A farm-machinery dealer group needs a battery-powered spraying quadcopter to sell to crop-spraying contractors. They treat small, wet or steep fields that a tractor can't enter. They carry the aircraft on a pickup, refill it at the field's edge many times a day, and rinse it with water every evening. The dealer's own workshops keep spares and repair crash damage. A spare arm must therefore fit without drilling or adjustment.

The aircraft works among crop chemicals, dust and wet leaves. It must warn of obstacles ahead and behind, hold its height over the crop, and send the pilot a live picture. Droplet size must be adjustable in flight, independently of the flow. One person must be able to make it compact for the road without tools.

Contractors already own the battery packs and chargers. A pack has 14 cells, gives 52 V and 20 Ah, and weighs 6.8 kg. It is 172 mm wide, 95 mm deep and 241 mm high, and is lowered in upright. A guide groove runs up each end, 8 mm off the pack's centre, and one groove has a latch pocket.

| Need | Target or limit |
|---|---|
| Liquid carried | 20 litres |
| Mass with battery, without liquid | 22 kg at most (42 kg full) |
| Height, standing ready | 590 mm at most |
| Ground covered by the turning rotors | 2.3 × 2.3 m at most |
| Flight that starts with a full tank | 6 min at least |
| Spray output | 4 L/min at least |
| Stands full on a side slope | 15° at least |
| Hard landing, full | twice the weight on one foot, nothing bent |
| Yearly volume | 500 |

The designer's answer:

**What the flight asks**

My parts list comes to about 25.3 kg, so the aircraft flies at 45.3 kg, or 444 N, and I size for that.

- Hover: 111 N a rotor. Short bursts of 1.7 times the weight give 189 N.
- Landing: 2 × 444 = 890 N on one foot.
- Power: four 910 mm rotors sweep 2.6 m², so the air passes through them at 8.4 m/s. 444 N × 8.4 m/s = 3.7 kW; at 57% overall efficiency that is 6.5 kW, or 125 A.

**1. Keep the changing weight in the middle**

The tank stands at the centre of the four rotors, so the trim changes little as it empties. The battery stands upright behind it and the control electronics sit in the nose. Laying the battery on the tank would centre it too, but 541 + 95 = 636 mm breaks the height limit. The price is a tail-heavy aircraft (see the check).

**2. Arms that fold past each other**

The motors stand 1,114 mm apart across and 924 mm fore and aft, so 910 mm rotors clear each other by 13 mm in plan. Arms folding downward would hit the ground: the motor is 505 mm from its hinge, and the front arm's axis is only 360 mm up. They fold level instead, through 128°, to lie beside the tank. The rear arms sit 62 mm above the front ones, which leaves 22 mm between the folded 40 mm tubes. Level arms would have to lie side by side, at least 40 mm wider on each side.

The tubes are carbon, 40 × 37 mm. Where a tube leaves its root, 189 N × 434 mm = 82 N m gives 49 MPa. Aluminium of that size would also hold, but weighs about 240 g against 140.

**3. A hinge lock that takes up its own wear**

Each arm turns on a 10 mm pin. A ribbed union nut, M48 × 2, draws the arm's root against a fixed tongue. 5 N m by hand gives about 410 N at 47 mm from the pin, and the thread's flanks add 207 N at 17 mm: together 23 N m, against the motor's 9 N m peak. An over-centre latch would be quicker, but needs resetting as it wears; the nut just turns further.

**4. A stiff frame with a tank through it**

The tank takes the place of a central spine. Two 6061 rails, 12 × 56 mm and pocketed to a 2 mm web, pass beside it. Pairs of 3 mm plates tie them together in nose and tail. In the nose two trusses close the plates into a box against twisting; a third truss stands ahead of the battery.

The two rear arms put 2 × 189 N × 294 mm / 59 mm = 1.9 kN into each tail plate. Dowels carry it to the rails. If one 5 mm dowel took it all, its hole would bear 1,900 / (5 × 3) = 127 MPa, about half of yield. Dowels are pressed into stops and rails and have 0.06 mm of play in the plates, so that spares go together.

**5. Droplets set by speed**

Pressure nozzles tie droplet size to flow, so I use two spinning discs. At 16,000 rpm a 38 mm radius runs at 64 m/s; 2.5 L/min then takes 0.042 kg/s × 64 × 0.038 = 0.10 N m, and the motor is rated at 0.12.

The discs hang on stalks under the rear rotors. A fixed stalk would strike the front motor during folding, so each swings up through 110° and latches plumb. Its weight brings it down if released.

**6. Rotor drive**

Hover asks 6.5 kW / 4 × 0.85 / 309 rad/s = 4.5 N m at 2,950 rpm. A direct-drive outrunner of 100 rpm/V is rated at 4.5 N m and peaks at 9; a burst asks 7.6. There is no gearbox to keep clean. Two sealed 6001 bearings carry the shaft, and a lip shields the upper one.

**7. Legs**

The feet stand 325 mm apart. With the centre of mass about 400 mm up, the aircraft tips at atan(163 / 400) = 22°. Each side is one bent 22 × 1.5 mm tube. Its worst bend lies 72 mm from the foot's contact: 890 N × 72 mm / 464 mm³ = 138 MPa, against 240 at yield.

**8. Current, leads and liquid**

- The main plug carries 150 A, and 300 A for seconds. With spraying, the hover draws 136 A and a burst 291, and more as the pack's voltage sags. The plug's heating must be measured, and a larger one go in if it runs hot.
- The arms' power leads run unbroken from plugs on a potted board to the motor controllers. Waves of slack in each tube feed the fold.
- Arms have no fuses, since a blown one would drop the aircraft. The nose supply is fused.
- Pump and flow meter hang below the nose, so a leak stays outside the electronics. The strainer sits behind a three-way cock and can be rinsed under a full tank.

**How 500 a year are made**

- Tank: rotation-moulded HDPE with four moulded-in inserts. The mould can't release threads, so both necks are turned and spin-welded on.
- Plates, webs and rails: laser-cut 6061, with holes drilled or reamed in jigs; rails also milled.
- Motor mounts: one extruded section, sawn and milled.
- Hinge, motor and stalk parts: mostly milled or turned.
- Shells, clips and tee halves: injection moulded, with draft on the walls.
- Landing frames: bent soft, then aged.
- Bought: motor windings and magnets, controllers, blades, carbon tubes, pump, valves, radars, camera and sealed electronics.

**Order of assembly and service**

1. Join lower plates, dowelled rails, stops and webs loosely. Add ducts and power board, seat the upper plates, then tighten.
2. Fit the tubs, pump, meter and battery cradle.
3. Bolt on the landing gear with its radars.
4. Pin on the finished arms and plug in their leads.
5. Add the damped tray and its modules, then the tank and hoses.
6. Close the covers, fit the propellers and slide in the battery.

An arm comes off once both covers are lifted, its leads are unplugged in nose and tail, a rear arm's hose is pulled from the meter, and the hinge pin is drawn. Every arm has at least one lead in the rails' ducts, whose lids face the tank, so the tank must come out first.

**Check against the brief**

- Liquid, 20 litres: met; 21 to the lip.
- Mass, 22 kg: missed, at about 25.3 kg (45.3 full). Arms and frame hold most of the excess. Arms, frame, landing gear, tank and shells must together shed 25.3 − 22 = 3.3 kg; how thin they can go under burst and landing loads has to be worked out.
- Height, 590 mm: met, 583 at the filler's vent.
- Ground covered: met, 2.02 × 1.83 m.
- Flight, 6 min: to be tested. 80% of 1,036 Wh, at 6.5 kW for the hover and 0.55 kW for spraying, gives about 7 min.
- Spray, 4 L/min: not shown yet. The pump is rated for 5, but its flow against the 2 bar that the drip valves take at full flow must be measured. Droplet range to be tested.
- Slope, 15°: met, about 22°.
- Hard landing: the tube holds; its joints are to be tested.
- Battery: its size is met, 172 mm in a 180 mm opening; the offset guides admit it one way round only. Whether the packs give 136 A steadily and 291 A for seconds must be asked of the buyer, whose answer isn't in yet.
- Folding: met, with hand nuts and catches. Each stalk must be held up while its arm folds.
- Spare arms: jig-reamed holes and the nut's take-up are meant to spare any drilling or adjustment, with covers and tank removed first. Swaps between aircraft are to be tried.
- Obstacles: to be tested. Square to the raked legs, the two radars would look 16° upward in front and 22° behind, at 10 m 2.9 and 4.0 m too high. Their brackets are therefore turned on the crossbars until both look level, and a bolt through each crossbar keeps them so. The height radar hangs from the front one's level shelf.
- Height and picture: a height radar and a camera are fitted; height-holding over a crop and the picture's range are to be tested.
- Chemicals and rinsing: the control electronics are sealed or potted. The open motor windings, camera, radars, lamp lenses and shells are to be tested with crop chemicals.
- Volume, 500: met by these processes.

Weak spots that stay open:

- Battery and atomizers pull the centre of mass aft by up to (6.8 × 180 + 0.84 × 455) / 45.3 = 35 mm when full. The rear motors then hover up to 8% above their rated torque until the tank lightens. Their heating must be measured. At the 42 kg that the lighter parts must bring, they ask 4.5 × 1.08 × 42 / 45.3 = 4.5 N m, just their rating, so stronger ones must go in only if these overheat.
- The tail is open round the battery. I expect the frame to twist at about 13 Hz, to be measured on the first aircraft and filtered in the flight controller. If filtering isn't enough, the tail needs a brace.
- Losing one motor loses the aircraft. Up to 45 kg then falls, so the flight controller must hold it inside a fence drawn round the field, and not start the motors without one. Pilot and bystanders must stay a margin outside that until the rotors stand. How far a fall carries, with the last push of the other three rotors and the slide on a slope, has to be worked out for the margin, which may leave field edges unsprayed.

I haven't yet put the lighter parts or the fence into the model that follows, nor worked out the fence's margin. All hold up its release: the fence and its margin for safety, the mass because 22 kg is a limit.

design.py (build123d, millimetres) builds the pieces and their assembly, and ends with product, the parts list, where each made piece names the folder of its shop programs. Its other words: bodies: what moves as one, the first standing still; joins: how the copies of a body hold; joints: a tree, each at 0 in the pose drawn; stops: copies that meet at the end of a range; couples: gears, screws, belts and cables; cables: drawn only; order: each copy with the way it comes from, and how far; show: about six seconds of the product at work; slings: cloth or cord fast to two bodies; yearly: how many are made in a year; spec: the ratings, loads, sizes and flows of such a product; drives: what moves each axis; tools: tool points with their payload; balances: it walks, flies, swims or balances. Part 1 of 5:

FILE: design.py
"""Four-rotor 20 litre crop sprayer with two spinning-disc atomizers. +x is its right side, +y its nose."""

import functools
import math
from collections import namedtuple

from build123d import *


# ---------------------------------------------------------------- layout
ARM_ANGLE = 38
ARM_ROOT = (167, 157)  # where an arm's axis leaves the body
ARM_REACH = 495  # from there to the motor
FRONT_Z, REAR_Z = 360, 422  # arm axes; the step lets the folded arms pass each other
TUBE_D, TUBE_BORE = 40, 37
FOLD = 90 + ARM_ANGLE  # a folded arm lies along the tank
Arm = namedtuple("Arm", "name sx sy z hand rotor")  # hand 1 turns counter-clockwise; rotor: where its blades point
ARMS = [Arm("front right", 1, 1, FRONT_Z, 1, -38), Arm("front left", -1, 1, FRONT_Z, -1, 36),
        Arm("rear left", -1, -1, REAR_Z, 1, -49), Arm("rear right", 1, -1, REAR_Z, -1, 55)]
REAR_ARMS = ARMS[2:]

# ---------------------------------------------------------------- frame
GAP, PLATE = 56, 3  # two plates and the room between them make a bulkhead
DECK = GAP / 2 + PLATE
BULKHEAD_Y = 128
SLOPE = (REAR_Z - FRONT_Z) / (2 * BULKHEAD_Y)
RAIL_Z = (FRONT_Z + REAR_Z) / 2
RAIL_X, RAIL_W, RAIL_ENDS, RAIL_WEB = 116, 12, (-213, 205), 2  # a pocketed rail on each side of the tank runs from leg to leg
RAIL_SCREWS_Y = (141, 193)
RAIL_DOWELS_Y, RAIL_DOWEL = (150, 185), (5, 10)  # they take the rear arms' 1.9 kN from each tail plate, at 130 MPa in its holes
RAIL_WINDOW = (138, 26)  # cable way: place and diameter
RAIL_CELLS = [sorted((s * a, s * b)) for s in (1, -1) for a, b in ((1.5, 13.5), (21.5, 46.5), (54.5, 68), (92, 120))] + [(154, 187), (-180, -155), (-209.5, -199)]
RAIL_FLANGE, RAIL_SPINE = 3.5, 3
TANK_SCREW_Y, INSERT_SEAT, TANK_SCREW_HOLE = 80, GAP / 2 - 3, 8  # the tank's inserts stand on level seats, and its screws float 1.5 each way
WEB_T, WEB_HALF, WEB_BAYS, WEB_CHORD, WEB_POST, WEB_DIAGONAL = 8, 96, 6, 5, 4, 4  # cross trusses; the cables pass beside their ends
NOSE_WEBS_Y = (138, 222)  # with the two plates they close a box, which keeps the frame from twisting
TAIL_WEB_Y, TAIL_WEB_LUG = -127, 21.5  # the truss ahead of the battery carries the rear arms' lift across
DUCT_Y, DUCT_LEVELS, DUCT_DEPTH, DUCT_WALL = (-100, 72), (-16.5, 24.8), 7, 0.6  # the leads' way between rail and tank
BUFFER, BUFFER_Y, BUFFER_LEVEL = 10, 50.5, -22.5  # rubber buffers guide the tank, and stop it 3 short of the ducts
CLIP_Y, CLIP_W, CLIP_WALL, CLIP_STRUT, CLIP_SCREW = 34, 24, 8, 4.5, 16.5
PIVOT = (-9, -26)  # hinge pin in the arm's frame
LUG_R, PIN_D, HINGE_BUSH = 9, 10, (12, 12)
ROOT_D, ROOT_LENGTH, ROOT_FLAT, ROOT_BORE, ROOT_SEAT = 45.7, 61, 15, 24, 21
ROOT_HALF, LUG_STEP = GAP / 2 - 1.1, (-14, 23)  # the lug's half height at the pin; from this y on, the lower one
TONGUE, STOP_BACK, STOP_FLAT, STOP_SIDE = 13, -16, ROOT_FLAT + 0.3, 42  # the lock under the nut
STOP_SCREWS, STOP_DOWELS, DOWEL = [(-8, 21), (-8, 36)], [(-12.5, 28.5), (-3.5, 28.5)], (3, 8)
DOWEL_SLIP = 0.06  # the dowels are pressed into stops and rails, and are a slip fit in the plates
LOCK_D, LOCK_PITCH, LOCK_RELIEF = 48, 2, 45.2  # the thread on the tongue, and its undercut
NUT_MOUTH, NUT_THREAD, NUT_BAND, NUT_COLLAR, NUT_LIP = 3, 17, 7, 52, 3  # along the arm; the mouth's 3 to the shoulder are take-up
LOCK_RING, RING_GROOVE, RING_FLOOR = (45, 1.5), (43, 45), 48  # an O-ring in the nut rubs on the root and keeps it from running back
ROOT_PIN_X = 27

# ---------------------------------------------------------------- tubs and covers
WALL, GASKET, TUB_DRAFT = 2.5, 1, 1.5
BLEND = 6  # how far the rounding of a roof's crease reaches
NOSE_SEAM, NOSE_TIP, NOSE_KNEE = FRONT_Z + DECK + GASKET, (334, 330), 195
TAIL_SEAM = REAR_Z + DECK + GASKET
EAR = [(124, 128), (168, 119), (181, 119), (188, 128), (186, 137), (141, NOSE_KNEE)]
NOSE_PLAN = [*EAR[:-1], (143.5, NOSE_KNEE), (141, 257), (82, 310), (60, NOSE_TIP[0])]
SLOT_X, SLOT_Y = 90, -231  # battery opening
TAIL_PLAN = [(85, -288), (141, -245), *[(x, -y) for x, y in EAR[::-1]], (SLOT_X, -BULKHEAD_Y), (SLOT_X, SLOT_Y)]
# y, height of the ridge, then (x, z) of the nose's flute, and of shoulder, ledge and edge
NOSE_ROOF = [(112, 506, (32, 498), (70, 497), (122, 437), (196, 397)), (204, 462, (32, 455), (78, 453), (117, 414), (196, 382)),
             (250, 430, (32, 424), (85, 420), (116, 397), (196, 360)), (302, 390, (32, 386), (70, 384), (98, 371), (196, 338)),
             (338, 356, (28, 355), (48, 354), (88, 346), (196, 322))]
TAIL_ROOF = [(-292, 469, (60, 469), (100, 468), (196, 446)), (-270, 480, (72, 480), (108, 473), (196, 455)),
             (-238, 480, (112, 480), (143, 473), (196, 461)), (-190, 480, (118, 480), (143, 473), (196, 460)),
             (-112, 498, (100, 498), (140, 479), (196, 460))]
NOSE_FLOOR, TAIL_FLOOR = 302, 384
NOTCH_X = 99  # the tubs are open from here outward, for rails, cables and hinges
NOSE_COVER_SCREWS = [(59, 319, FRONT_Z - GAP / 2), (122, 252, FRONT_Z - GAP / 2 + 40), (130, 151, FRONT_Z + DECK)]
TAIL_COVER_SCREWS = [(66, -266, REAR_Z + DECK), (101, -209, REAR_Z + DECK), (146, -142, REAR_Z + DECK)]
COVER_HOLE = 3.6  # ISO 273 coarse for M3, which takes up the covers' shrinkage
NOSE_TUB_SCREWS = [(92, 166), (48, 288)]
TAIL_TUB_SCREWS = [(40, -250)]
CRADLE_SCREWS = [(103, -150), (103, -190)]
TAIL_LAMP = (36, 28, 450)  # width, height, centre
SOCKET_AT, SOCKET_SCREW, SOCKET_FLANGE = (-129, -208, 483), 17, (14.6, 42.6)
MAIN_LEAD, MAIN_POLES, MAIN_LEVELS = 8.5, (5, -5), (10, 19)  # the battery leads: diameter, places under the socket, and heights behind the board
LEAD_NOTCH, LEAD_CLAMP = (122, -220, -196), (-74, -267)  # they pass the upper plate in a grommet, and a clamp holds them under it
DRAINS = [(105, 150), (-105, 150)]  # in the nose's floor
ANTENNA_AT = (88, 304, 316)
FRONT_LEAD_HOLE, REAR_LEAD_HOLE = (-96, 246), (80, -250)
PUMP_POWER_HOLE, PUMP_DATA_HOLE, METER_LEAD_HOLE, CAMERA_LEAD_HOLE = FLOOR_HOLES = [(-47, 241), (-21, 237), (21, 237), (0, 282)]
CAMERA_AT, CAMERA_W, CAMERA_TILT = (0, 312, 279), 96, 12

# ---------------------------------------------------------------- tank and battery
TANK_WALL, TANK_R, TANK_TOP, TANK_FLOOR = 3, 8, 541, 112  # 21 litres to the lip: a rated fill leaves 5% of air
TANK_HALF, TANK_DRAFT = 98.5, 0.01  # half the lower body's width between the rails
SHOULDER_Z = RAIL_Z + GAP / 2
# facets of the right half: a point and the way it faces
TANK_UPPER = [((0, 0, SHOULDER_Z), (0, -SLOPE, -1)), ((0, 0, TANK_TOP), (0, 0, 1)), ((163, 100, 400), (1, -0.01, 0.02)),
              ((0, 125, 390), (0, 1, 0.03)), ((0, -125, 450), (0, -1, 0.03)), ((162, 100, 400), (0.55, 0.83, 0.03)),
              ((156, -88, 440), (0.66, -0.75, 0.03)), ((160, 103, 474), (0.8, 0.11, 1)), ((0, 97, TANK_TOP), (0, 1, 1)),
              ((0, -98, TANK_TOP), (0, -0.9, 1)), ((102, -88, TANK_TOP), (0.6, -0.55, 1))]
TANK_BROW = [((0, 0, 480), (0, 0, -1)), ((0, 0, TANK_TOP), (0, 0, 1)), ((0, 60, 480), (0, -1, 0)), ((0, 125, 390), (0, 1, 0.03)),
             ((0, 114, TANK_TOP), (0, 1, 0.45)), ((62, 114, TANK_TOP), (1, 0.45, 0.45))]
TANK_LOWER = [((0, 0, SHOULDER_Z + 25), (0, SLOPE, 1)), ((TANK_HALF, 0, 420), (1, 0, -TANK_DRAFT)), ((0, 122, 390), (0, 1, -TANK_DRAFT)),
              ((0, -120, 450), (0, -1, -TANK_DRAFT)), ((TANK_HALF, 85, 400), (0.77, 0.64, -TANK_DRAFT)), ((TANK_HALF, -108, 440), (0.7, -0.7, -TANK_DRAFT)),
              ((0, 0, TANK_FLOOR), (0, 0, -1)), ((0, -84, TANK_FLOOR), (0, -0.55, -1))]
NECK_AT, NECK_D, NECK_SEAT, NECK_TOP, NECK_PITCH, MOUTH_D = (84, 0), 100, 543, 573, 4, 86
BASKET_LEDGE, BASKET_DOWN, BASKET_DEPTH = 80, 6, 45  # a sieve hangs on a ledge in the neck
OUTLET_D, OUTLET_END, OUTLET_PITCH, OUTLET_BORE, OUTLET_TURN = 44, TANK_FLOOR - 24, 3, 26, -28
LEVEL_MARKS, MARK_AT = (176, 235, 294, 351), (-84, 102)  # one for every 2.5 litres
SHOULDER_MARKS, SHOULDER_MARK_AT = (407, 447), (-140, 113)  # for 12.5 and 15 litres
FULL_MARK, FULL_MARK_AT = 521, (0, 123)  # for 20 litres
FLANGE_T, PILOT = 3, 2  # the two-part mould cannot release a thread, so both necks are spin-welded on
NECK_FOOT = NECK_SEAT + FLANGE_T
SEAL, SEAL_FITTED = 2, 1.7
TETHER_T, TETHER_W, TETHER_REACH = 1.5, 14, 72
BATTERY_AT, BATTERY_W, BATTERY_D, BATTERY_H = (0, -180, 287), 172, 95, 241
CRADLE_T, CRADLE_R, CRADLE_X, CRADLE_Y, CRADLE_W, CRADLE_FLANGE, PAD_T = 2, 2, 87.5, -172, 64, 112, 3  # the strap under the battery
GUIDE_T, GUIDE_W, GUIDE_Z, GUIDE_LEAD = 4, 26, (288, 470), 15  # off the pack's centre, so that it goes in one way only
LATCH_Z, LATCH_NOSE, LATCH_D, LATCH_REACH, LATCH_TRAVEL = 350, 8, 5, 4.5, 5  # a spring bolt in the right guide holds the pack down
LATCH_SCREWS, LATCH_FLANGE = (-20, 14), 3  # unevenly spaced, so that its flange fits only with the bevel up

# ---------------------------------------------------------------- power unit; heights from the arm's axis, x from the motor's
MOUNT_IN, MOUNT_OUT, MOUNT_W, MOUNT_R = -85, 50, 56, 23
BOX_BOTTOM, BOX_FLOOR, BOX_TOP, LID_T = 17, 22, 41, 3
CLAMP_SLIT, CLAMP_EAR, CLAMP_BOTTOM, CLAMP_Z = 1, 6, -37, -31
CLAMP_EARS = [(-29, 29), (-80, -48)]
TUBE_END, TUBE_SCREWS, LENS_SCREW, LEAD_HOLE_X, CABLE_PORT_X = 14, (-9, 9), 44, 34, 27
LID_SCREWS = [(x, y) for x in (MOUNT_IN + 4.5, MOUNT_OUT - 4.5) for y in (-23.5, 23.5)]
BASE_SCREWS = [(x, y) for x in (-9.4, 9.4) for y in (-22.6, 22.6)]  # under four of the stator's windows, for the driver
PHASE_HOLES, PHASE_D = [(-29, -9), (-30, 0), (-29, 9)], 6  # the stator plugs into its controller through base and lid
CONTROLLER_PEGS, PEG = [(-70, 14), (12, -14)], 3  # they place the controller's sockets under the stator's pins, within 0.1
BOX_GROOVES = (21, 36)
HOOD_X, HOOD_L, HOOD_W, HOOD_H = -69, 29, 40, 12
MOTOR_Z, MOTOR_D, BELL_TOP = BOX_TOP + LID_T, 100, 92
BEARING = (12, 28, 8)  # two sealed 6001 ball bearings
BEARING_LIFT, BEARING_SPRING, BEARING_STRIP = 0.5, 1.5, 0.3  # the lower one clears the lid; a wave spring preloads the pair while their retaining compound sets
BASE_OUTSIDE = [(37, 0), (48, 3), (48, 6), (20, 6), (20, 13), (18, 13), (18, 33.5), (17.5, 34)]
BASE_INSIDE = [(8.75, 34), (8.75, 32.5), (12, 32.5), (12, 32), (14.02, 32), (14.02, 0.5), (14.5, 0)]  # the lip round the bell's hub shields the upper bearing
SHAFT_OUTSIDE = [(8.25, -2), (8.25, BEARING_LIFT), (6.005, BEARING_LIFT), (6.005, 31.2), (5.7, 31.5), (4.99, 31.5), (4.99, 50.1), (4.5, 50.6)]
BELL_OUTSIDE = [(8.2, -16), (8.2, -12), (48, -12), (48.48, -11.5), (48.48, -9), (50, -9), (50, -1), (49, 0), (9, 0), (9, 2.5), (8.5, 3)]
BELL_BORE, BELL_BOSS, BELL_SKIRT, BELL_ROOF, VENTS, VENT_W = 10, 21, 46, -3.5, 18, 11
HUB_CIRCLE, HUB_BASE, HUB_TOP, HUB_W, BLADE_PIVOT, BRIDGE_T = 31, 7, 17, 28, 34, 4
BUSH_D, BLADE_ROOT_T, THRUST_T = 10, 8.3, 0.5  # a washer on each side of a blade leaves 0.7 for its spring
BRIDGE_SLOT = (46, 4)
# from the pivot: radius, leading edge, trailing edge, thickness, pitch, land at the trailing edge, rise
BLADE_ROWS = [(6, 11.5, -11.5, 7.4, 0, 2.8, 0), (17, 13.5, -14, 7.4, 1, 2.6, 0), (30, 16, -22, 6.8, 6.5, 1.8, 0), (50, 21, -36, 6.2, 12, 1.3, 0),
              (75, 27, -46, 5.8, 14.5, 1.1, 0), (105, 30, -44, 5.4, 14, 1, 0), (150, 26, -37, 4.9, 12.5, 1, -0.5), (210, 23, -31, 4.3, 10.5, 1, -1),
              (280, 20, -25, 3.6, 9, 1, -2), (350, 16, -19, 2.9, 7.5, 1, -3), (395, 12, -15, 2.3, 6.5, 1, -4), (421, 7, -13, 1.8, 6, 1, -4.5)]

# ---------------------------------------------------------------- stalk and atomizer; heights from the swivel's axis
SWIVEL_X, SWIVEL_Z, SWIVEL_R, SWIVEL_RANGE, SLOT_R = -64, -4, 16, 110, 11  # the stalk swings outward for folding
BRACKET_Y = (24.5, 31.5)
SWIVEL_STRIP = 0.2  # a light wave washer keeps the holder from rattling, and lets the stalk fall
CATCH_Z, CATCH_D, CATCH_THREAD, CATCH_HEAD, CATCH_REACH, CATCH_TRAVEL = -26, 5, 8, 4, 3.5, 4  # a spring pin locks the stalk plumb; let go anywhere else, it falls back
RAMP_ANGLE, RAMP_TIP = 30, (16.5, 4.3, -17)  # the bracket's edges lift the pin as the stalk comes home: x, depth and upper end of their V
STALK_Y, STALK_D, STALK_TOP, STALK_LENGTH = 42, 20, -51, 211
COLLAR_D, COLLAR_WALL, COLLAR_LENGTH = 24, 1.9, 68
HOLDER_T, HOLDER_TOP, HOLDER_BOTTOM = 9, -39, -68
HOLDER_R, HOLDER_HALF, HOLDER_EAR, STRAP_GAP, STRAP_T = 15, 23, 7, 0.5, 3
HEAD_Z = -268  # top of the atomizer's motor housing
CONE_OUTSIDE = [(23, 0), (23, 4), (22.5, 4.5), (16, 4.5), (12.5, 19), (12, 19.5)]
CONE_INSIDE = [(10.5, 19.5), (10.05, 19), (10.05, 6), (7, 6), (7, 0)]
HOUSING_R, HOUSING_H, HOUSING_BORE, HOUSING_FLOOR, FIN_GROOVES = 24, 26, 34, 3, (-6, -10.5, -15, -19.5)
CONE_SCREWS, SPINDLE_SCREWS = 20, 9.5

# ---------------------------------------------------------------- landing gear; y and height in the plane of a frame
LEG_X, LEG_SPLAY, LEG_D, LEG_WALL, LEG_BEND = 165, 8, 22, 1.5, 50  # the tube cracks at a radius of 40
Leg = namedtuple("Leg", "side top_y top_z rake bar_z knee_y")
FRONT_LEG, REAR_LEG = Leg(1, 214, FRONT_Z - DECK, 16, 154, 98), Leg(-1, -222, REAR_Z - DECK, 22, 236, -148)
FOOT_LOW, FOOT_RISE, FOOT_RUN, FOOT_R, FOOT_LENGTH, FOOT_BORE, SKID_Z = 14, 15, 56, 17, 36, 21.2, 121
CUP_D, CUP_LENGTH, CUP_SOLID, CUP_BOLT = 28, 62, 24, 50
BAR_D, TEE_ANGLE, TEE_HALF, TEE_BRANCH, TEE_SEAT, TEE_SCREW = 20, 7.5, 27, 44, 15, 25
RADAR_SCREWS, RADAR_UP, SHEET_T = 22, 10, 2
SHELF_DOWN, SHELF_LENGTH, SHELF_W = 38, 66, 64
SHELF_SCREWS = [(x, y) for x in (-24, 24) for y in (-30, -58)]

# ---------------------------------------------------------------- electrics
POST_X, POST_Y, POST_W = 58, -244, 8
BOARD_W, BOARD_H, BOARD_T, BOARD_SCREW_Z = 128, 50, 2, 19
BOARD_FACE = POST_Y - POST_W / 2 - BOARD_T
BAY_LANE, BOARD_LANE, MAIN_LANE = 99.3, BOARD_FACE - 17, BOARD_FACE - 26.5  # where leads run: beside the battery, and behind the board
# on the power board, as (x, height): minus and plus of the battery; the sockets of a front and of a rear arm; the power module's lead
MAIN_PADS, FRONT_SOCKET, REAR_SOCKET, AUX_PAD = [(-14, 14), (-31, 18)], (36, -13), (36, 2), (44, 17)
ARM_POLES, ARM_SOCKET, ARM_PLUG_TOP = 6, (24, 14, 8), 20  # half the poles' distance; the socket's size; the plug's back, from the board
CAPACITORS, CAPACITOR_D, POTTING = [(-9, -12), (9, -12)], 12.5, (107, 53, 2.5, 6)  # the resin's width and height, and its depth behind and before the board
FUSE_AT, DIODE_AT, PILOT_LAMP_AT = (29, AUX_PAD[1]), (0, 3), (3.5, 15)
MAIN_HOLE, ARM_HOLE, AUX_HOLE = 5.8, 3.5, 1.4
LAMP_BOARD_D, LAMP_BOARD_T, LAMP_LEAD_Y = 35, 1.6, -5
TRAY_Y, TRAY_PLAN = 172, [(75, 135), (75, 198), (36, 198), (36, 249)]
DAMPER_D, DAMPER_H, DAMPER_HOLE = 14, 10, 6.5
DAMPERS = [(s * x, y) for x, y in ((60, 148), (28, 212)) for s in (1, -1)]
PUMP_AT, METER_AT = (-34, 182), (62, 212)  # both hang under the nose, so that no liquid enters it
PUMP_SCREWS = [(PUMP_AT[0] + x, PUMP_AT[1] + y) for x in (-20, 20) for y in (-32, 32)]
METER_SCREWS = [(METER_AT[0] + x, METER_AT[1]) for x in (-26, 26)]
METER_FORK, GROMMET_HOLE = 9, 8

# ---------------------------------------------------------------- tools of the trade
PITCH = {3: 0.5, 4: 0.7, 5: 0.8, 6: 1, 8: 1.25}
CLEAR = {3: 3.4, 4: 4.5, 5: 5.5, 6: 6.6}
UP, DOWN = (0, 0, 1), (0, 0, -1)
Bore = namedtuple("Bore", "at along d depth kind", defaults=("drill",))  # kind: drill, ream, tap (through) or blind (tapped)


def sin(angle):
    return math.sin(math.radians(angle))


def cos(angle):
    return math.cos(math.radians(angle))


def tan(angle):
    return math.tan(math.radians(angle))


def both_sides(points):
    return [(s * p[0], *p[1:]) for p in points for s in (1, -1)]


def closed(half):
    """The whole outline from its right half."""
    return [*half, *[(-p[0], *p[1:]) for p in half[::-1] if p[0]]]


def outline(points, plane=Plane.XY, r=0):
    face = Face(Wire.make_polygon([plane.from_local_coords(tuple(p)) for p in points]))
    face = face if face.normal_at().dot(plane.z_dir) > 0 else -face
    return face.fillet_2d(r, face.vertices()) if r else face


def turned(profile, at=Location()):
    """A body of revolution from (radius, height) points."""
    return Solid.revolve(outline(profile, Plane.XZ), 360, Axis.Z).moved(at)


def rod(at, along, d, length, end_d=None):
    plane = Plane(at, z_dir=along)
    return Solid.make_cone(d / 2, end_d / 2, length, plane) if end_d is not None else Solid.make_cylinder(d / 2, length, plane)


def block(x, y, z):
    return Solid.make_box(x[1] - x[0], y[1] - y[0], z[1] - z[0], Plane((x[0], y[0], z[0])))


def drill(holes):
    """Cuts the holes, each with its drill's point; a blind thread has three more pitches of core hole."""
    for h in holes:
        r, core = h.d / 2, (h.d - PITCH[h.d]) / 2 if h.kind == "blind" else h.d / 2
        floor = h.depth + 3 * PITCH[h.d] if h.kind == "blind" else h.depth
        steps = [(r, h.depth), (core, h.depth)] if h.kind == "blind" else []
        add(turned([(0, -1), (r, -1), *steps, (core, floor), (0, floor + 0.6 * core)], Plane(h.at, z_dir=h.along).location), mode=Mode.SUBTRACT)


def heading(arm):
    return arm.sy * (90 - arm.sx * (90 - ARM_ANGLE))


def arm_frame(arm):
    """x along the arm from its root, z up."""
    return Location((arm.sx * ARM_ROOT[0], arm.sy * ARM_ROOT[1], arm.z), (0, 0, heading(arm)))


def in_plan(x, y):
    """Where a point of the front right arm's frame lies in the body."""
    return (ARM_ROOT[0] + x * cos(ARM_ANGLE) - y * sin(ARM_ANGLE), ARM_ROOT[1] + x * sin(ARM_ANGLE) + y * cos(ARM_ANGLE))


HINGE = in_plan(*PIVOT)
SIDE = Plane.YZ  # sketches seen from the right: (y, z)
FRONT = Plane.XZ  # sketches seen from behind: (x, z)


# ================================================================ landing gear
def leg_plane(side):
    """The leaning plane of a landing frame: its x runs forward, its y up along the lean."""
    return Plane((side * LEG_X, 0, 0), x_dir=(0, 1, 0), z_dir=(cos(LEG_SPLAY), 0, side * sin(LEG_SPLAY)))


def leg_point(leg, z):
    """The leg's centre line at height z, in its frame's plane."""
    return Vector(leg.top_y + leg.side * (leg.top_z - z) / cos(LEG_SPLAY) * tan(leg.rake), z / cos(LEG_SPLAY))


def leg_down(leg):
    return Vector(leg.side * sin(leg.rake), -cos(leg.rake))


def foot_line(leg):
    """Where the foot's bend ends, and the way on from there."""
    height = FOOT_LOW + LEG_BEND
    centre = Vector(leg_point(leg, height * cos(LEG_SPLAY)).X - leg.side * LEG_BEND / cos(leg.rake), height)
    return centre + Vector(-leg.side * sin(FOOT_RISE), -cos(FOOT_RISE)) * LEG_BEND, Vector(-leg.side * cos(FOOT_RISE), sin(FOOT_RISE))


def leg_corners(leg):
    start, way = foot_line(leg)
    return [leg_point(leg, leg.top_z) + leg_down(leg) * CUP_SOLID, start - way * LEG_BEND * tan((90 + leg.rake + FOOT_RISE) / 2),
            start + way * FOOT_RUN, Vector(leg.knee_y, SKID_Z)]


FRAME_CORNERS = leg_corners(REAR_LEG) + leg_corners(FRONT_LEG)[::-1]


def leg_axis(leg, side, z):
    """A point of the leg in the body's frame, and the way down the leg."""
    plane, point = leg_plane(side), leg_point(leg, z)
    return plane.from_local_coords(point), plane.from_local_coords(point + leg_down(leg)) - plane.from_local_coords(point)


def cup_frame(leg, side):
    """z down the leg from the bulkhead, x toward the side on which the cup, with its slanted end, is shortest."""
    at, down = leg_axis(leg, side, leg.top_z)
    return Plane(at, x_dir=Vector(UP) - down * down.Z, z_dir=down).location


def cup_tilt(leg):
    return math.degrees(math.acos(cos(LEG_SPLAY) * cos(leg.rake)))


def tee_frame(leg, side):
    """z up the leg from the crossbar, x toward the other leg."""
    at, down = leg_axis(leg, side, leg.bar_z)
    return Plane(at, x_dir=Vector(-side, 0, 0) - down * down.X * -side, z_dir=-down).location


def bar_frame(leg):
    """x along the crossbar, z up the legs."""
    at, down = leg_axis(leg, 1, leg.bar_z)
    return Plane((0, at.Y, at.Z), x_dir=(leg.side, 0, 0), z_dir=(0, -down.Y, -down.Z)).location


def radar_frame(leg):
    """Turned on the crossbar until y, the way its radar looks, is level."""
    return Plane(bar_frame(leg).position, x_dir=(leg.side, 0, 0), z_dir=UP).location


def frame_holes():
    """Cross holes for the tees, and for the cups of either side."""
    holes = []
    for leg in (FRONT_LEG, REAR_LEG):
        across = Vector(cos(leg.rake), leg.side * sin(leg.rake))
        holes.append(Bore(leg_point(leg, leg.bar_z) - across * LEG_D / 2, across, 4.5, LEG_D))
        for side in (1, -1):
            bolt = Plane(leg_plane(side).location.inverse() * cup_frame(leg, side) * Pos(0, 0, CUP_BOLT))
            holes.append(Bore(bolt.origin - bolt.y_dir * LEG_D / 2, bolt.y_dir, CLEAR[4], LEG_D))
    return holes


def make_landing_frame():
    with BuildPart() as part:
        with BuildLine() as path:
            FilletPolyline(*FRAME_CORNERS, radius=LEG_BEND)
        with BuildSketch(Plane(FRAME_CORNERS[0], z_dir=leg_down(REAR_LEG))):
            Circle(LEG_D / 2)
            Circle(LEG_D / 2 - LEG_WALL, mode=Mode.SUBTRACT)
        sweep(path=path.wire())
        drill(frame_holes())
    return part.part


def cup_holes(leg):
    tilt = cup_tilt(leg)
    return [Bore((0, 0, CUP_LENGTH), DOWN, LEG_D + 0.2, CUP_LENGTH - CUP_SOLID), Bore((0, 0, 0), (-sin(tilt), 0, cos(tilt)), 6, 12, "blind"),
            Bore((0, -CUP_D / 2, CUP_BOLT), (0, 1, 0), CLEAR[4], CUP_D)]


def leg_cup(leg):
    tilt = cup_tilt(leg)
    with BuildPart() as part:
        with BuildSketch(Plane.XY.offset(-CUP_D)):
            Circle(CUP_D / 2)
        extrude(amount=CUP_LENGTH + CUP_D)
        split(bisect_by=Plane((0, 0, 0), z_dir=(-sin(tilt), 0, cos(tilt))), keep=Keep.TOP)
        drill(cup_holes(leg))
    return part.part


def make_front_leg_cup():
    return leg_cup(FRONT_LEG)


def make_rear_leg_cup():
    return leg_cup(REAR_LEG)


def bar_half(leg):
    return leg_axis(leg, 1, leg.bar_z)[0].X


def bar_holes(leg):
    """Two for the tees, square to the legs, and a level one for the radar's bolt."""
    look = Plane(bar_frame(leg).inverse() * radar_frame(leg)).y_dir
    return [*(Bore((s * (bar_half(leg) - TEE_SCREW), -BAR_D / 2, 0), (0, 1, 0), 5, BAR_D) for s in (1, -1)), Bore(look * (-BAR_D / 2), look, CLEAR[3], BAR_D)]


def crossbar(leg):
    with BuildPart() as part:
        with BuildSketch(SIDE):
            Circle(BAR_D / 2)
            Circle(BAR_D / 2 - LEG_WALL, mode=Mode.SUBTRACT)
        extrude(amount=bar_half(leg) - TEE_SEAT - 0.5, both=True)
        drill(bar_holes(leg))
    return part.part


def make_front_crossbar():
    return crossbar(FRONT_LEG)


def make_rear_crossbar():
    return crossbar(REAR_LEG)


BRANCH = Vector(cos(TEE_ANGLE), 0, sin(TEE_ANGLE))
TEE_PAD, TEE_GAP, TEE_WALL = 14.5, 0.4, 2.6
TEE_HOLES = [Bore(BRANCH * s + (0, -TEE_PAD, 0), (0, 1, 0), CLEAR[3], 2 * TEE_PAD) for s in (0, TEE_SCREW)]


def tee_half(side):
    """One of the two shells that the bolts close round leg and crossbar; its ends are drafted."""
    def rim(y, less):
        mouth = [Vector(TEE_BRANCH - less, y, z).rotate(Axis.Y, -TEE_ANGLE) for z in (18, -18)]
        return Wire.make_polygon([(-20, y, TEE_HALF - less), (18, y, TEE_HALF - less), *mouth, (18, y, less - TEE_HALF), (-20, y, less - TEE_HALF)])
    with BuildPart() as part:
        Cylinder(LEG_D / 2 + TEE_WALL, 2 * TEE_HALF + 2)
        add(rod((0, 0, 0), BRANCH, BAR_D + 2 * TEE_WALL, TEE_BRANCH + 1))
        add([rod(BRANCH * s + (0, side * 10, 0), (0, side, 0), 8.5, TEE_PAD - 10, 8) for s in (0, TEE_SCREW)])
        add([rod((0, 0, -30), UP, LEG_D, 60), rod((0, 0, 0), BRANCH, BAR_D + 0.2, 60)], mode=Mode.SUBTRACT)
        add([rod(BRANCH * s, (0, side, 0), CLEAR[3], 20) for s in (0, TEE_SCREW)], mode=Mode.SUBTRACT)
        add(Solid.make_loft([rim(side * TEE_GAP / 2, 0), rim(side * 16, 0.3)], ruled=True), mode=Mode.INTERSECT)
    return part.part


def make_left_tee_half():
    return tee_half(1)


def make_right_tee_half():
    return tee_half(-1)


def make_foot():
    """Ribbed rubber sleeve, stretched onto the tube."""
    ribs = [p for z in range(0, FOOT_LENGTH, 9) for p in ((FOOT_R - 3, z + 0.8), (FOOT_R, z + 2.5), (FOOT_R, z + 6.5), (FOOT_R - 3, z + 8.2))]
    with BuildPart() as part:
        revolve(outline([(FOOT_BORE / 2, 0), (FOOT_R - 3, 0), *ribs, (FOOT_R - 3, FOOT_LENGTH), (FOOT_BORE / 2, FOOT_LENGTH)], FRONT), Axis.Z)
    return part.part


SADDLE_LENGTH, SADDLE_FOOT = 56, (6.5, 9.5)
SADDLE_HOLES = [Bore((x, SADDLE_FOOT[0], z), (0, 1, 0), CLEAR[3], 3) for x in (-RADAR_SCREWS, RADAR_SCREWS) for z in (-17, 17)]
SADDLE_CROSS = Bore((0, -BAR_D / 2 - 2.5, 0), (0, 1, 0), CLEAR[3], 3)  # for the screw through the crossbar


def saddle_section():
    r = BAR_D / 2
    with BuildSketch(SIDE) as section:
        Circle(r + 2.5)
        with Locations((-r, 0)):
            Rectangle(5, 7)
        with Locations((SADDLE_FOOT[1] / 2, 0)):
            Rectangle(SADDLE_FOOT[1], 2 * r + 5)
        with Locations((sum(SADDLE_FOOT) / 2, 0)):
            Rectangle(SADDLE_FOOT[1] - SADDLE_FOOT[0], 44)
        Circle(r, mode=Mode.SUBTRACT)
        with Locations((r, 0)):
            Rectangle(2 * r, 2 * r, mode=Mode.SUBTRACT)
    return section.sketch


def make_radar_saddle():
    """Draws the crossbar against the radar bracket."""
    with BuildPart() as part:
        extrude(saddle_section(), SADDLE_LENGTH / 2, both=True)
        drill([*SADDLE_HOLES, SADDLE_CROSS])
    return part.part


def bent_strip(points, t, r, plane):
    """The section of a bent sheet whose middle runs through the points."""
    with BuildLine() as middle:
        FilletPolyline(*points, radius=r + t / 2)
    wire = middle.wire()
    sides = [wire.offset_2d(t / 2, side=side, closed=False) for side in (Side.LEFT, Side.RIGHT)]
    ends = [Edge.make_line(*(min((s @ 0, s @ 1), key=lambda v: (v - wire @ k).length) for s in sides)) for k in (0, 1)]
    return Face(Wire([*sides[0].edges(), *sides[1].edges(), *ends])).moved(plane.location)


BRACKET_MID, BRACKET_TOP = BAR_D / 2 + SHEET_T / 2, 36
SHELF = Pos(0, BRACKET_MID, -SHELF_DOWN)  # the bend at the root of the shelf, which lies level
BRACKET_LINE = [(BRACKET_MID, BRACKET_TOP), (BRACKET_MID, -SHELF_DOWN), tuple((SHELF * Pos(0, -SHELF_LENGTH, 0)).position)[1:]]


def make_radar_bracket():
    with BuildPart() as part:
        extrude(bent_strip(BRACKET_LINE, SHEET_T, SHEET_T, SIDE), SHELF_W / 2, both=True)
        add([rod((h.at[0], BAR_D / 2, h.at[2]), (0, 1, 0), CLEAR[3], SHEET_T) for h in (*SADDLE_HOLES, SADDLE_CROSS)], mode=Mode.SUBTRACT)
        add([rod((x, y, -SHEET_T), UP, CLEAR[3], 2 * SHEET_T).moved(SHELF) for x, y in SHELF_SCREWS], mode=Mode.SUBTRACT)
    return part.part


# ================================================================ frame
def rail_level(y):
    """Height of the rail's middle over its origin."""
    return -SLOPE * max(-BULKHEAD_Y, min(BULKHEAD_Y, y))


def tank_seat(y):
    return rail_level(y) - GAP / 2 + 2


TANK_SCREWS = [Bore((0, y, tank_seat(y)), UP, TANK_SCREW_HOLE, GAP) for y in (TANK_SCREW_Y, -TANK_SCREW_Y)]
RAIL_DOWEL_HOLES = [Bore((0, -y, rail_level(-y) + way * GAP / 2), (0, 0, -way), RAIL_DOWEL[0], RAIL_DOWEL[1] - PLATE + 1, "ream") for way in (1, -1) for y in RAIL_DOWELS_Y]
BUFFER_HOLES = [Bore((RAIL_W / 2, y, rail_level(y) + BUFFER_LEVEL), (-1, 0, 0), 4, RAIL_W, "tap") for y in (BUFFER_Y, -BUFFER_Y)]
RAIL_HOLES = [*(Bore((0, s * y, rail_level(s * y) + way * GAP / 2), (0, 0, -way), 5, 9, "blind") for s in (1, -1) for y in RAIL_SCREWS_Y for way in (1, -1)),
              *RAIL_DOWEL_HOLES, *BUFFER_HOLES, *TANK_SCREWS, *(Bore((RAIL_W / 2, TAIL_WEB_Y, REAR_Z - RAIL_Z + z), (-1, 0, 0), CLEAR[4], RAIL_W) for z in (-TAIL_WEB_LUG, TAIL_WEB_LUG)),
              *(Bore((RAIL_W / 2, y + d, rail_level(y)), (-1, 0, 0), 4, RAIL_W, "tap") for y in (CLIP_Y, -CLIP_Y) for d in (-CLIP_SCREW, CLIP_SCREW))]


def make_rail(drilled=True):
    stations = (RAIL_ENDS[0], -BULKHEAD_Y, BULKHEAD_Y, RAIL_ENDS[1])
    with BuildPart() as part:
        with BuildSketch(SIDE):
            add(outline([*((y, rail_level(y) - GAP / 2) for y in stations), *((y, rail_level(y) + GAP / 2) for y in stations[::-1])]))
            with Locations(*((s * RAIL_WINDOW[0], rail_level(s * RAIL_WINDOW[0])) for s in (1, -1))):
                Circle(RAIL_WINDOW[1] / 2, mode=Mode.SUBTRACT)
            with Locations(*((y, tank_seat(y) - 6) for y in (TANK_SCREW_Y, -TANK_SCREW_Y))):
                RectangleRounded(22, 12, 2, mode=Mode.SUBTRACT)
            with Locations(*((y, rail_level(y) + INSERT_SEAT + 5) for y in (TANK_SCREW_Y, -TANK_SCREW_Y))):
                RectangleRounded(18, 10, 1.5, mode=Mode.SUBTRACT)
        extrude(amount=RAIL_W / 2, both=True)
        for side in (1, -1):
            for a, b in RAIL_CELLS:
                for way in (1, -1):
                    low, high = way * RAIL_SPINE / 2, way * (GAP / 2 - RAIL_FLANGE)
                    cell = [(a, rail_level(a) + low), (b, rail_level(b) + low), (b, rail_level(b) + high), (a, rail_level(a) + high)]
                    extrude(outline(cell, SIDE.offset(side * RAIL_WEB / 2), 4.5), side * RAIL_W, mode=Mode.SUBTRACT)
        drill(RAIL_HOLES if drilled else [])
    return part.part


RAIL_INSIDE = RAIL_X - RAIL_W / 2


def truss_windows(half, low, high, bays, diagonal, r):
    """The triangles between the diagonals of a truss, with a half one at each end."""
    bay = 2 * half / bays
    slant = diagonal / 2 * math.hypot(bay, high - low) / (high - low)
    for k in range(bays + 1):
        x, (tip, base) = k * bay - half, (low, high)[::(-1) ** k]
        left, right = x - (bay - slant) * (k > 0), x + (bay - slant) * (k < bays)
        yield outline([(left, base), (right, base), (x, tip + (base - tip) * slant / bay)], r=r)


def truss(height):
    with BuildSketch() as section:
        Rectangle(2 * WEB_HALF, height)
        add(list(truss_windows(WEB_HALF - WEB_POST, WEB_CHORD - height / 2, height / 2 - WEB_CHORD, WEB_BAYS, WEB_DIAGONAL, 2)), mode=Mode.SUBTRACT)
    return section.sketch


WEB_SCREWS_X = [(WEB_HALF - WEB_POST) * ((2 * k + 1) / WEB_BAYS - 1) for k in range(WEB_BAYS)]
NOSE_WEB_HOLES = [Bore((x, way * GAP / 2, 0), (0, -way, 0), 4, WEB_CHORD, "tap") for way in (1, -1) for x in WEB_SCREWS_X]
TAIL_WEB_HOLES = [Bore((s * RAIL_INSIDE, y, 0), (-s, 0, 0), 4, 10, "blind") for s in (1, -1) for y in (-TAIL_WEB_LUG, TAIL_WEB_LUG)]


def make_nose_web(drilled=True):
    with BuildPart() as part:
        extrude(truss(GAP), WEB_T / 2, both=True)
        drill(NOSE_WEB_HOLES if drilled else [])
    return part.part


def make_tail_web(drilled=True):
    """Its chords run on as four square lugs, which the rails are screwed to."""
    with BuildPart() as part:
        with BuildSketch():
            add(truss(2 * TAIL_WEB_LUG + WEB_T))
            with GridLocations(RAIL_INSIDE + WEB_HALF - WEB_POST, 2 * TAIL_WEB_LUG, 2, 2):
                Rectangle(RAIL_INSIDE - WEB_HALF + WEB_POST, WEB_T)
        extrude(amount=WEB_T / 2, both=True)
        drill(TAIL_WEB_HOLES if drilled else [])
    return part.part


Deck = namedtuple("Deck", "side rim windows clear tapped")  # holes as (x, y, size)


def deck_holes(leg):
    top = leg_axis(leg, 1, leg.top_z)[0]
    return both_sides([*((RAIL_X, leg.side * y, 5) for y in RAIL_SCREWS_Y), (top.X, top.Y, 6),
                       *((in_plan(*p)[0], leg.side * in_plan(*p)[1], 5) for p in STOP_SCREWS)])


PLATE_EAR = [(146, 129), in_plan(PIVOT[0] - LUG_R, PIVOT[1]), in_plan(0, PIVOT[1]), in_plan(0, STOP_SIDE - 2), (133, 196)]
NOSE_CORNER = [(NOTCH_X + 0.5, 133), (NOTCH_X + 0.5, BULKHEAD_Y)]
SEAL_EAR = [*EAR[:-1], (145, NOSE_KNEE - 2), (133, NOSE_KNEE - 2)]  # over the hinges the upper plate carries the cover's gasket
TAIL_EAR, BAY_X, BAY_Y = [(x, -y) for x, y in PLATE_EAR[::-1]], 97, -238
TIE_Y = (TAIL_WEB_Y - WEB_T / 2, TAIL_WEB_Y + WEB_T / 2)  # the lower plate runs across under the tail web, and takes the rear arms' pull off its screws
POSTS = both_sides([(POST_X, POST_Y, 3)])
BOX_WINDOWS, BOX_SCREWS = (84, 156, 205, 4, 8, 4), [(x, y, 4) for y in NOSE_WEBS_Y for x in WEB_SCREWS_X]  # between the webs the nose plates are trusses too
SOCKET_POSTS = [(SOCKET_AT[0], SOCKET_AT[1] + s * SOCKET_SCREW) for s in (1, -1)]
NOSE_LOWER = Deck(1, [*NOSE_CORNER, (RAIL_X + RAIL_W / 2, BULKHEAD_Y), *PLATE_EAR, (131, 256), (77, 304), (64, 317), (64, 324), (57, 327)], [(0, 241, 130, 18), (0, 272, 52, 26), *both_sides([(90, 254, 36, 36), (53, 267, 24, 22), (42, 306, 20, 18)])],
                  [*deck_holes(FRONT_LEG), *BOX_SCREWS, *both_sides([(*NOSE_COVER_SCREWS[1][:2], 3)])],
                  [*both_sides([(*NOSE_COVER_SCREWS[0][:2], 3), *((x, y, 3) for x, y in NOSE_TUB_SCREWS)]), *((x, y, 3) for x, y in PUMP_SCREWS + METER_SCREWS)])
NOSE_UPPER = Deck(1, [*NOSE_CORNER, *SEAL_EAR, (131, 228)], [], [*deck_holes(FRONT_LEG), *BOX_SCREWS, *((x, y, DAMPER_HOLE) for x, y in DAMPERS)], both_sides([(*NOSE_COVER_SCREWS[2][:2], 3)]))
TAIL_LOWER = Deck(-1, [(104, -262), (134, -240), *TAIL_EAR, (RAIL_INSIDE - 1, -129), (RAIL_INSIDE - 1, TIE_Y[1])], [(0, (BAY_Y + TIE_Y[0]) / 2, 2 * BAY_X, TIE_Y[0] - BAY_Y)],
                  [*deck_holes(REAR_LEG), *POSTS, (*REAR_LEAD_HOLE, GROMMET_HOLE)], both_sides([(x, y, 3) for x, y in TAIL_TUB_SCREWS + CRADLE_SCREWS]))

TAIL_UPPER = Deck(-1, [(66, POST_Y - POST_W / 2), (66, -255), (58, -259), (58, -274), (88, -274), (134, -233), (134, LEAD_NOTCH[1]), LEAD_NOTCH[:2], LEAD_NOTCH[::2],
                       *TAIL_EAR, (103, -129), (BAY_X, -136), (BAY_X, BAY_Y)], [], [*deck_holes(REAR_LEG), *POSTS],
                  [*both_sides([(x, y, 3) for x, y, _ in TAIL_COVER_SCREWS]), *((x, y, 3) for x, y in (*SOCKET_POSTS, LEAD_CLAMP))])


def deck_bores(deck):
    """Hinge pins and the dowels of arm stops and rails are reamed in one jig."""
    dowels = [*((*in_plan(*p), DOWEL[0]) for p in STOP_DOWELS), *((RAIL_X, y, RAIL_DOWEL[0]) for y in RAIL_DOWELS_Y if deck.side < 0)]
    reamed = both_sides([(*HINGE, PIN_D), *((x, y, d + DOWEL_SLIP) for x, y, d in dowels)])
    return [*(Bore((x, y, PLATE), DOWN, d, PLATE, "tap") for x, y, d in deck.tapped), *(Bore((x, deck.side * y, PLATE), DOWN, d, PLATE, "ream") for x, y, d in reamed)]


def deck_plate(deck, drilled):
    with BuildPart() as part:
        with BuildSketch():
            add(outline(closed(deck.rim)))
            with Locations(*both_sides([(HINGE[0], deck.side * HINGE[1])])):
                Circle(LUG_R + 0.2)
            if deck.side > 0:
                add(list(truss_windows(*BOX_WINDOWS)), mode=Mode.SUBTRACT)
            for x, y, w, d in deck.windows:
                with Locations((x, y)):
                    RectangleRounded(w, d, 8, mode=Mode.SUBTRACT)
            for x, y, d in deck.clear:
                with Locations((x, y)):
                    Circle(CLEAR.get(d, d) / 2, mode=Mode.SUBTRACT)
        extrude(amount=PLATE)
        drill(deck_bores(deck) if drilled else [])
    return part.part


def make_nose_lower_plate(drilled=True):
    return deck_plate(NOSE_LOWER, drilled)


def make_nose_upper_plate(drilled=True):
    return deck_plate(NOSE_UPPER, drilled)


def make_tail_lower_plate(drilled=True):
    return deck_plate(TAIL_LOWER, drilled)


def make_tail_upper_plate(drilled=True):
    return deck_plate(TAIL_UPPER, drilled)


SPACER_D, SPACER_WALL = 16, 2


def make_leg_spacer():
    with BuildPart() as part:
        with BuildSketch():
            Circle(SPACER_D / 2)
            Circle(SPACER_D / 2 - SPACER_WALL, mode=Mode.SUBTRACT)
        extrude(amount=GAP / 2, both=True)
    return part.part


POST_HOLES = [*(Bore((0, 0, way * GAP / 2), (0, 0, -way), 3, 6, "blind") for way in (1, -1)),
              *(Bore((0, -POST_W / 2, way * (BOARD_SCREW_Z - 3)), (0, 1, 0), 3, POST_W, "tap") for way in (1, -1))]


def make_board_post():
    with BuildPart() as part:
        Box(POST_W, POST_W, GAP)
        drill(POST_HOLES)
    return part.part


STOP_HOLES = [Bore((x, y, way * GAP / 2), (0, 0, -way), 5, 9, "blind") for x, y in STOP_SCREWS for way in (1, -1)]
DOWEL_HOLES = [Bore((x, y, way * GAP / 2), (0, 0, -way), DOWEL[0], DOWEL[1] - PLATE + 1, "ream") for x, y in STOP_DOWELS for way in (1, -1)]
ALONG_ARM = Rot(0, 90, 0)


TONGUE_OUTSIDE = [(LOCK_D / 2 - 1.3, TONGUE), (LOCK_D / 2, TONGUE - 1.3), (LOCK_D / 2, NUT_MOUTH), (LOCK_RELIEF / 2, NUT_MOUTH), (LOCK_RELIEF / 2, 0.5), (LOCK_D / 2, 0.5), (LOCK_D / 2, 0)]


def make_arm_stop(drilled=True):
    """The root's shoulder lies against the tip of its tongue, 45 from the pin; the lock nut screws onto the tongue, M48 x 2."""
    with BuildPart() as part:
        add(turned([(0, TONGUE), *TONGUE_OUTSIDE, (0, 0)], ALONG_ARM))
        split(bisect_by=FRONT.offset(-STOP_FLAT), keep=Keep.BOTTOM)
        add(block((STOP_BACK, 0), (STOP_FLAT, STOP_SIDE), (-GAP / 2, GAP / 2)))
        drill(STOP_HOLES + DOWEL_HOLES if drilled else [])
    return part.part


CLIP_REACH = HINGE[0] - PIVOT[1] - RAIL_X - RAIL_W / 2  # from the rail to the folded tube's axis
CLIP_RISE = RAIL_Z + rail_level(CLIP_Y) - FRONT_Z
CLIP_FOOT, CLIP_JAW, CLIP_LIP = 4.5, 57, (35, 10, 5)  # the lips: flare, length, and the level end beyond it
CLIP_HOLES = [Bore((CLIP_FOOT - CLIP_REACH, y, CLIP_RISE), (-1, 0, 0), CLEAR[4], CLIP_FOOT) for y in (-CLIP_SCREW, CLIP_SCREW)]


def clip_section(inset):
    """Ring, flared lips and two struts; inset gives the draft."""
    r, w = TUBE_D / 2, CLIP_WALL - 2 * inset
    with BuildSketch() as section:
        Circle(r + CLIP_WALL - inset)
        add(outline([(0, 0), (40 * cos(CLIP_JAW), -40 * sin(CLIP_JAW)), (40, 0), (40 * cos(CLIP_JAW), 40 * sin(CLIP_JAW))]), mode=Mode.SUBTRACT)
        for way in (1, -1):
            jaw = Vector(cos(CLIP_JAW), way * sin(CLIP_JAW)) * (r + CLIP_WALL / 2)
            flare, length, end = CLIP_LIP
            knee = jaw + Vector(cos(flare), way * sin(flare)) * length
            with Locations(Location((jaw + knee) / 2, way * flare)):
                SlotCenterToCenter(length, w)
            with Locations(knee + (end / 2, 0)):
                SlotCenterToCenter(end, w)
        for foot, ring in ((CLIP_RISE + 12, 138), (CLIP_RISE - 12, 198)):
            a, b = Vector(CLIP_STRUT / 2 - CLIP_REACH + 0.6, foot), Vector(cos(ring), sin(ring)) * (r + CLIP_WALL / 2)
            with Locations(Location((a + b) / 2, math.degrees(math.atan2(b.Y - a.Y, b.X - a.X)))):
                SlotCenterToCenter((b - a).length, CLIP_STRUT - 2 * inset)
        Circle(r + inset, mode=Mode.SUBTRACT)
    return section.sketch.face()


def make_arm_clip(drilled=True):
    """Polyurethane of 74 Shore D. It holds a folded arm with about 120 N, twice what 0.5 g sideways asks; origin on the folded tube's axis."""
    foot = CLIP_SCREW + 6
    with BuildPart() as part:
        for way in (1, -1):
            loft([clip_section(0).moved(FRONT.location), clip_section(0.2).moved(FRONT.offset(way * CLIP_W / 2).location)], ruled=True)
        plan = [(-CLIP_REACH, 0), (0.2 - CLIP_REACH, foot), (CLIP_FOOT - 0.1 - CLIP_REACH, foot), (CLIP_FOOT + 0.1 - CLIP_REACH, 0)]
        plan += [(x, -y) for x, y in plan[2:0:-1]]
        side = closed([(foot + 1, CLIP_RISE - 17), (foot + 1, CLIP_RISE + 15)])
        side = [(0, CLIP_RISE - 19), *side[:2], (0, CLIP_RISE + 17), *side[2:]]
        add(Solid.extrude(outline(plan), (0, 0, 2 * CLIP_RISE)) & Solid.extrude(outline(side, SIDE), (-2 * CLIP_REACH, 0, 0)))
        drill(CLIP_HOLES if drilled else [])
    return part.part


# ================================================================ tubs and covers
def nose_seam(y):
    return NOSE_SEAM + (NOSE_TIP[1] - NOSE_SEAM) * max(0, y - NOSE_KNEE) / (NOSE_TIP[0] - NOSE_KNEE)


def walls(rim, leans, inset, z0, z1):
    """Flat walls through a rim of (x, y, z), each leaning inward by its angle as it rises."""
    def section(z):
        lines = []
        for p, q, lean in zip(rim, rim[1:] + rim[:1], leans):
            inward = Vector(p[1] - q[1], q[0] - p[0]).normalized()
            lines.append([Vector(v[0], v[1], z) + inward * (inset + tan(lean) * (z - v[2])) for v in (p, q)])
        meet = lambda a, b, c, d: a + (b - a) * ((c - a).cross(d - c).Z / (b - a).cross(d - c).Z)
        return Wire.make_polygon([meet(*lines[k - 1], *lines[k]) for k in range(len(lines))])
    return Solid.make_loft([section(z0), section(z1)], ruled=True)


def roof(rows, drop):
    """Its creases are blended."""
    def section(y, ridge, *steps):
        corners = [Vector(x, y, z) for x, z in closed([(196, 280), *((x, z - drop) for x, z in steps[::-1]), (0, ridge - drop)])]
        blends = [Edge.make_bezier(p + (a - p).normalized() * BLEND, p, p + (b - p).normalized() * BLEND) for a, p, b in zip(corners[1:], corners[2:], corners[3:-1])]
        ends = [corners[0], corners[1], *(blend @ k for blend in blends for k in (0, 1)), corners[-2], corners[-1]]
        straights = [(ends[0], ends[1]), *zip(ends[1::2], ends[2::2]), (ends[-2], ends[-1]), (ends[-1], ends[0])]
        return Wire([*(Edge.make_line(*line) for line in straights), *blends])
    return Solid.make_loft([section(*row) for row in rows], ruled=True)


def under_seam(nose, lift=0):
    """All that lies below the seam between tub and cover."""
    line = [(y, nose_seam(y) + lift) for y in (60, NOSE_KNEE, 400)] if nose else [(y, TAIL_SEAM + lift) for y in (-360, -60)]
    return Solid.extrude(outline([*line, (line[-1][0], 200), (line[0][0], 200)], SIDE.offset(-260)), (520, 0, 0))


NOSE_RIM = closed([(x, y, nose_seam(y)) for x, y in NOSE_PLAN])
TAIL_RIM = closed([(x, y, TAIL_SEAM) for x, y in TAIL_PLAN])


@functools.cache
def cover_body(nose, inset):
    if nose:
        return walls(NOSE_RIM, [2] * (len(NOSE_RIM) - 1) + [6], inset, 320, 512) & roof(NOSE_ROOF, 1.3 * inset)
    return walls(TAIL_RIM, [3] * len(TAIL_RIM), inset, TAIL_SEAM - 6, 502) & roof(TAIL_ROOF, 1.05 * inset)


@functools.cache
def tub_body(nose, inset):
    if nose:
        belly = outline(closed([(144, NOSE_FLOOR + inset), (200, NOSE_FLOOR + 23 + inset), (200, 400)]), FRONT.offset(-400))
        return walls(NOSE_RIM, [-TUB_DRAFT] * len(NOSE_RIM), inset, NOSE_FLOOR - 2, NOSE_SEAM + 4) & Solid.extrude(belly, (0, -300, 0))
    belly = outline([(-100, TAIL_FLOOR + inset), (-264 + inset / 3, TAIL_FLOOR + inset), (-294 + inset / 3, TAIL_FLOOR + 27 + inset), (-294, 470), (-100, 470)], SIDE.offset(-200))
    return walls(TAIL_RIM, [-TUB_DRAFT] * len(TAIL_RIM), inset, TAIL_FLOOR - 2, TAIL_SEAM + 4) & Solid.extrude(belly, (400, 0, 0))


def well(x, y, seat, way, size, grow=0):
    """The room for a screw's head, which opens toward way; grown, the boss round it."""
    d = 2 * size + 0.4 + 2 * grow
    return rod((x, y, seat + way * (0 if grow else WALL)), (0, 0, way), d, 70, d + 140 * tan(1))


def well_holes(screws, way, d):
    return [rod((x, y, seat - way), (0, 0, way), d, WALL + 2) for x, y, seat in screws]


def corner_notches(nose):
    """They reach below the plates, so that a hinge pin's clip slides out sideways; in the tail they also pass the web."""
    side, z = (1, FRONT_Z) if nose else (-1, REAR_Z)
    low, behind_web = z - DECK - 4, WEB_T / 2 + 1.5 - TAIL_WEB_Y
    inner = lambda out: [(NOTCH_X - out, 100)] if nose else [(NOTCH_X - out, behind_web + out), (SLOT_X - 8, behind_web + out), (SLOT_X - 8, 100)]
    sides = [[(s * x, side * y) for x, y in (*inner(out), (220, 100), (220, NOSE_KNEE - 2 + out), (120, NOSE_KNEE - 2 + out), (120, 140), (NOTCH_X - out, 140))] for s in (1, -1) for out in (0, 1.5)]
    return [Solid.make_loft([outline(sides[k], Plane.XY.offset(low)).outer_wire(), outline(sides[k + 1], Plane.XY.offset(low + 70)).outer_wire()], ruled=True) for k in (0, 2)]


def lamp_window():
    w, h, z = TAIL_LAMP
    return Solid.extrude(outline(closed([(w / 2 - 5, z - h / 2), (w / 2 - 0.5, z - h / 2 + 5), (w / 2, TAIL_SEAM), (w / 2 - 0.5, z + h / 2 - 5), (w / 2 - 5, z + h / 2)]), FRONT.offset(295)), (0, 13, 0))


def cup_openings(leg, floor):
    """Where the leg cups rise through a tub's floor."""
    for side in (1, -1):
        top, low = leg_axis(leg, side, leg.top_z)[0], leg_axis(leg, side, floor)[0]
        run = Vector(low.X - top.X, low.Y - top.Y)
        with BuildSketch(Plane.XY.offset(floor - 1)) as slot:
            with Locations(Location(((top.X + low.X) / 2, (top.Y + low.Y) / 2), math.degrees(math.atan2(run.Y, run.X)))):
                SlotCenterToCenter(run.length + 3, CUP_D + 1)
        yield Solid.extrude(slot.sketch.face(), (0, 0, WALL + 1.4))


def antenna_plane(side):
    """On the tub's cheek: z outward, x down."""
    p, q = (Vector(side * x, y, nose_seam(y)) for x, y in NOSE_PLAN[-3:-1])
    up = Vector(side * (q.Y - p.Y), side * (p.X - q.X)).normalized() * tan(TUB_DRAFT) + UP
    out, at = ((q - p).cross(up) * side).normalized(), Vector(side * ANTENNA_AT[0], *ANTENNA_AT[1:])
    return Plane(at - out * (at - p).dot(out), x_dir=Vector(DOWN) + out * out.Z, z_dir=out)


CAMERA_SCREWS = both_sides([(30, CAMERA_AT[1] - 2)])
NOSE_TUB_WELLS = [(x, y, FRONT_Z - DECK) for x, y in both_sides(NOSE_TUB_SCREWS)]
NOSE_TUB_HOLES = [Bore(antenna_plane(s).origin, -antenna_plane(s).z_dir, 6.5, WALL + 0.5) for s in (1, -1)]


def make_nose_tub(drilled=True):
    with BuildPart() as part:
        add(tub_body(True, 0) & under_seam(True, -GASKET))
        add(tub_body(True, WALL), mode=Mode.SUBTRACT)
        add([well(*w, -1, 4, 2) & tub_body(True, WALL / 2) for w in NOSE_TUB_WELLS])
        add([*(well(*w, -1, 4) for w in NOSE_TUB_WELLS), *well_holes(NOSE_TUB_WELLS, -1, CLEAR[3])], mode=Mode.SUBTRACT)
        add([rod((*p, NOSE_FLOOR + 1), UP, 8.4, FRONT_Z - DECK - NOSE_FLOOR - 1, 7.8) for p in PUMP_SCREWS + METER_SCREWS])
        add([rod((*p, NOSE_FLOOR), UP, CLEAR[3] + 0.6, FRONT_Z - DECK - NOSE_FLOOR, CLEAR[3]) for p in PUMP_SCREWS + METER_SCREWS], mode=Mode.SUBTRACT)
        add([*corner_notches(True), *cup_openings(FRONT_LEG, NOSE_FLOOR)], mode=Mode.SUBTRACT)
        for at, d in [*((p, CLEAR[3]) for p in CAMERA_SCREWS), *((p, GROMMET_HOLE) for p in FLOOR_HOLES), (FRONT_LEAD_HOLE, 14), *((p, 5) for p in DRAINS)]:
            add(rod((*at, NOSE_FLOOR - 1), UP, d, WALL + 2), mode=Mode.SUBTRACT)
        drill(NOSE_TUB_HOLES if drilled else [])
    return part.part


def make_tail_tub():
    screws = both_sides(TAIL_TUB_SCREWS + CRADLE_SCREWS)
    with BuildPart() as part:
        add(tub_body(False, 0) & under_seam(False, -GASKET))
        add(tub_body(False, WALL), mode=Mode.SUBTRACT)
        add([rod((x, y, TAIL_FLOOR + 1), UP, 8.6, REAR_Z - DECK - TAIL_FLOOR - 1, 8) for x, y in screws])
        add([rod((x, y, TAIL_FLOOR - 1), UP, CLEAR[3] + 0.3, 9, CLEAR[3]) for x, y in screws], mode=Mode.SUBTRACT)
        add([*corner_notches(False), lamp_window(), *cup_openings(REAR_LEG, TAIL_FLOOR)], mode=Mode.SUBTRACT)
        add(rod((*REAR_LEAD_HOLE, TAIL_FLOOR - 1), UP, 8, WALL + 2), mode=Mode.SUBTRACT)
    return part.part
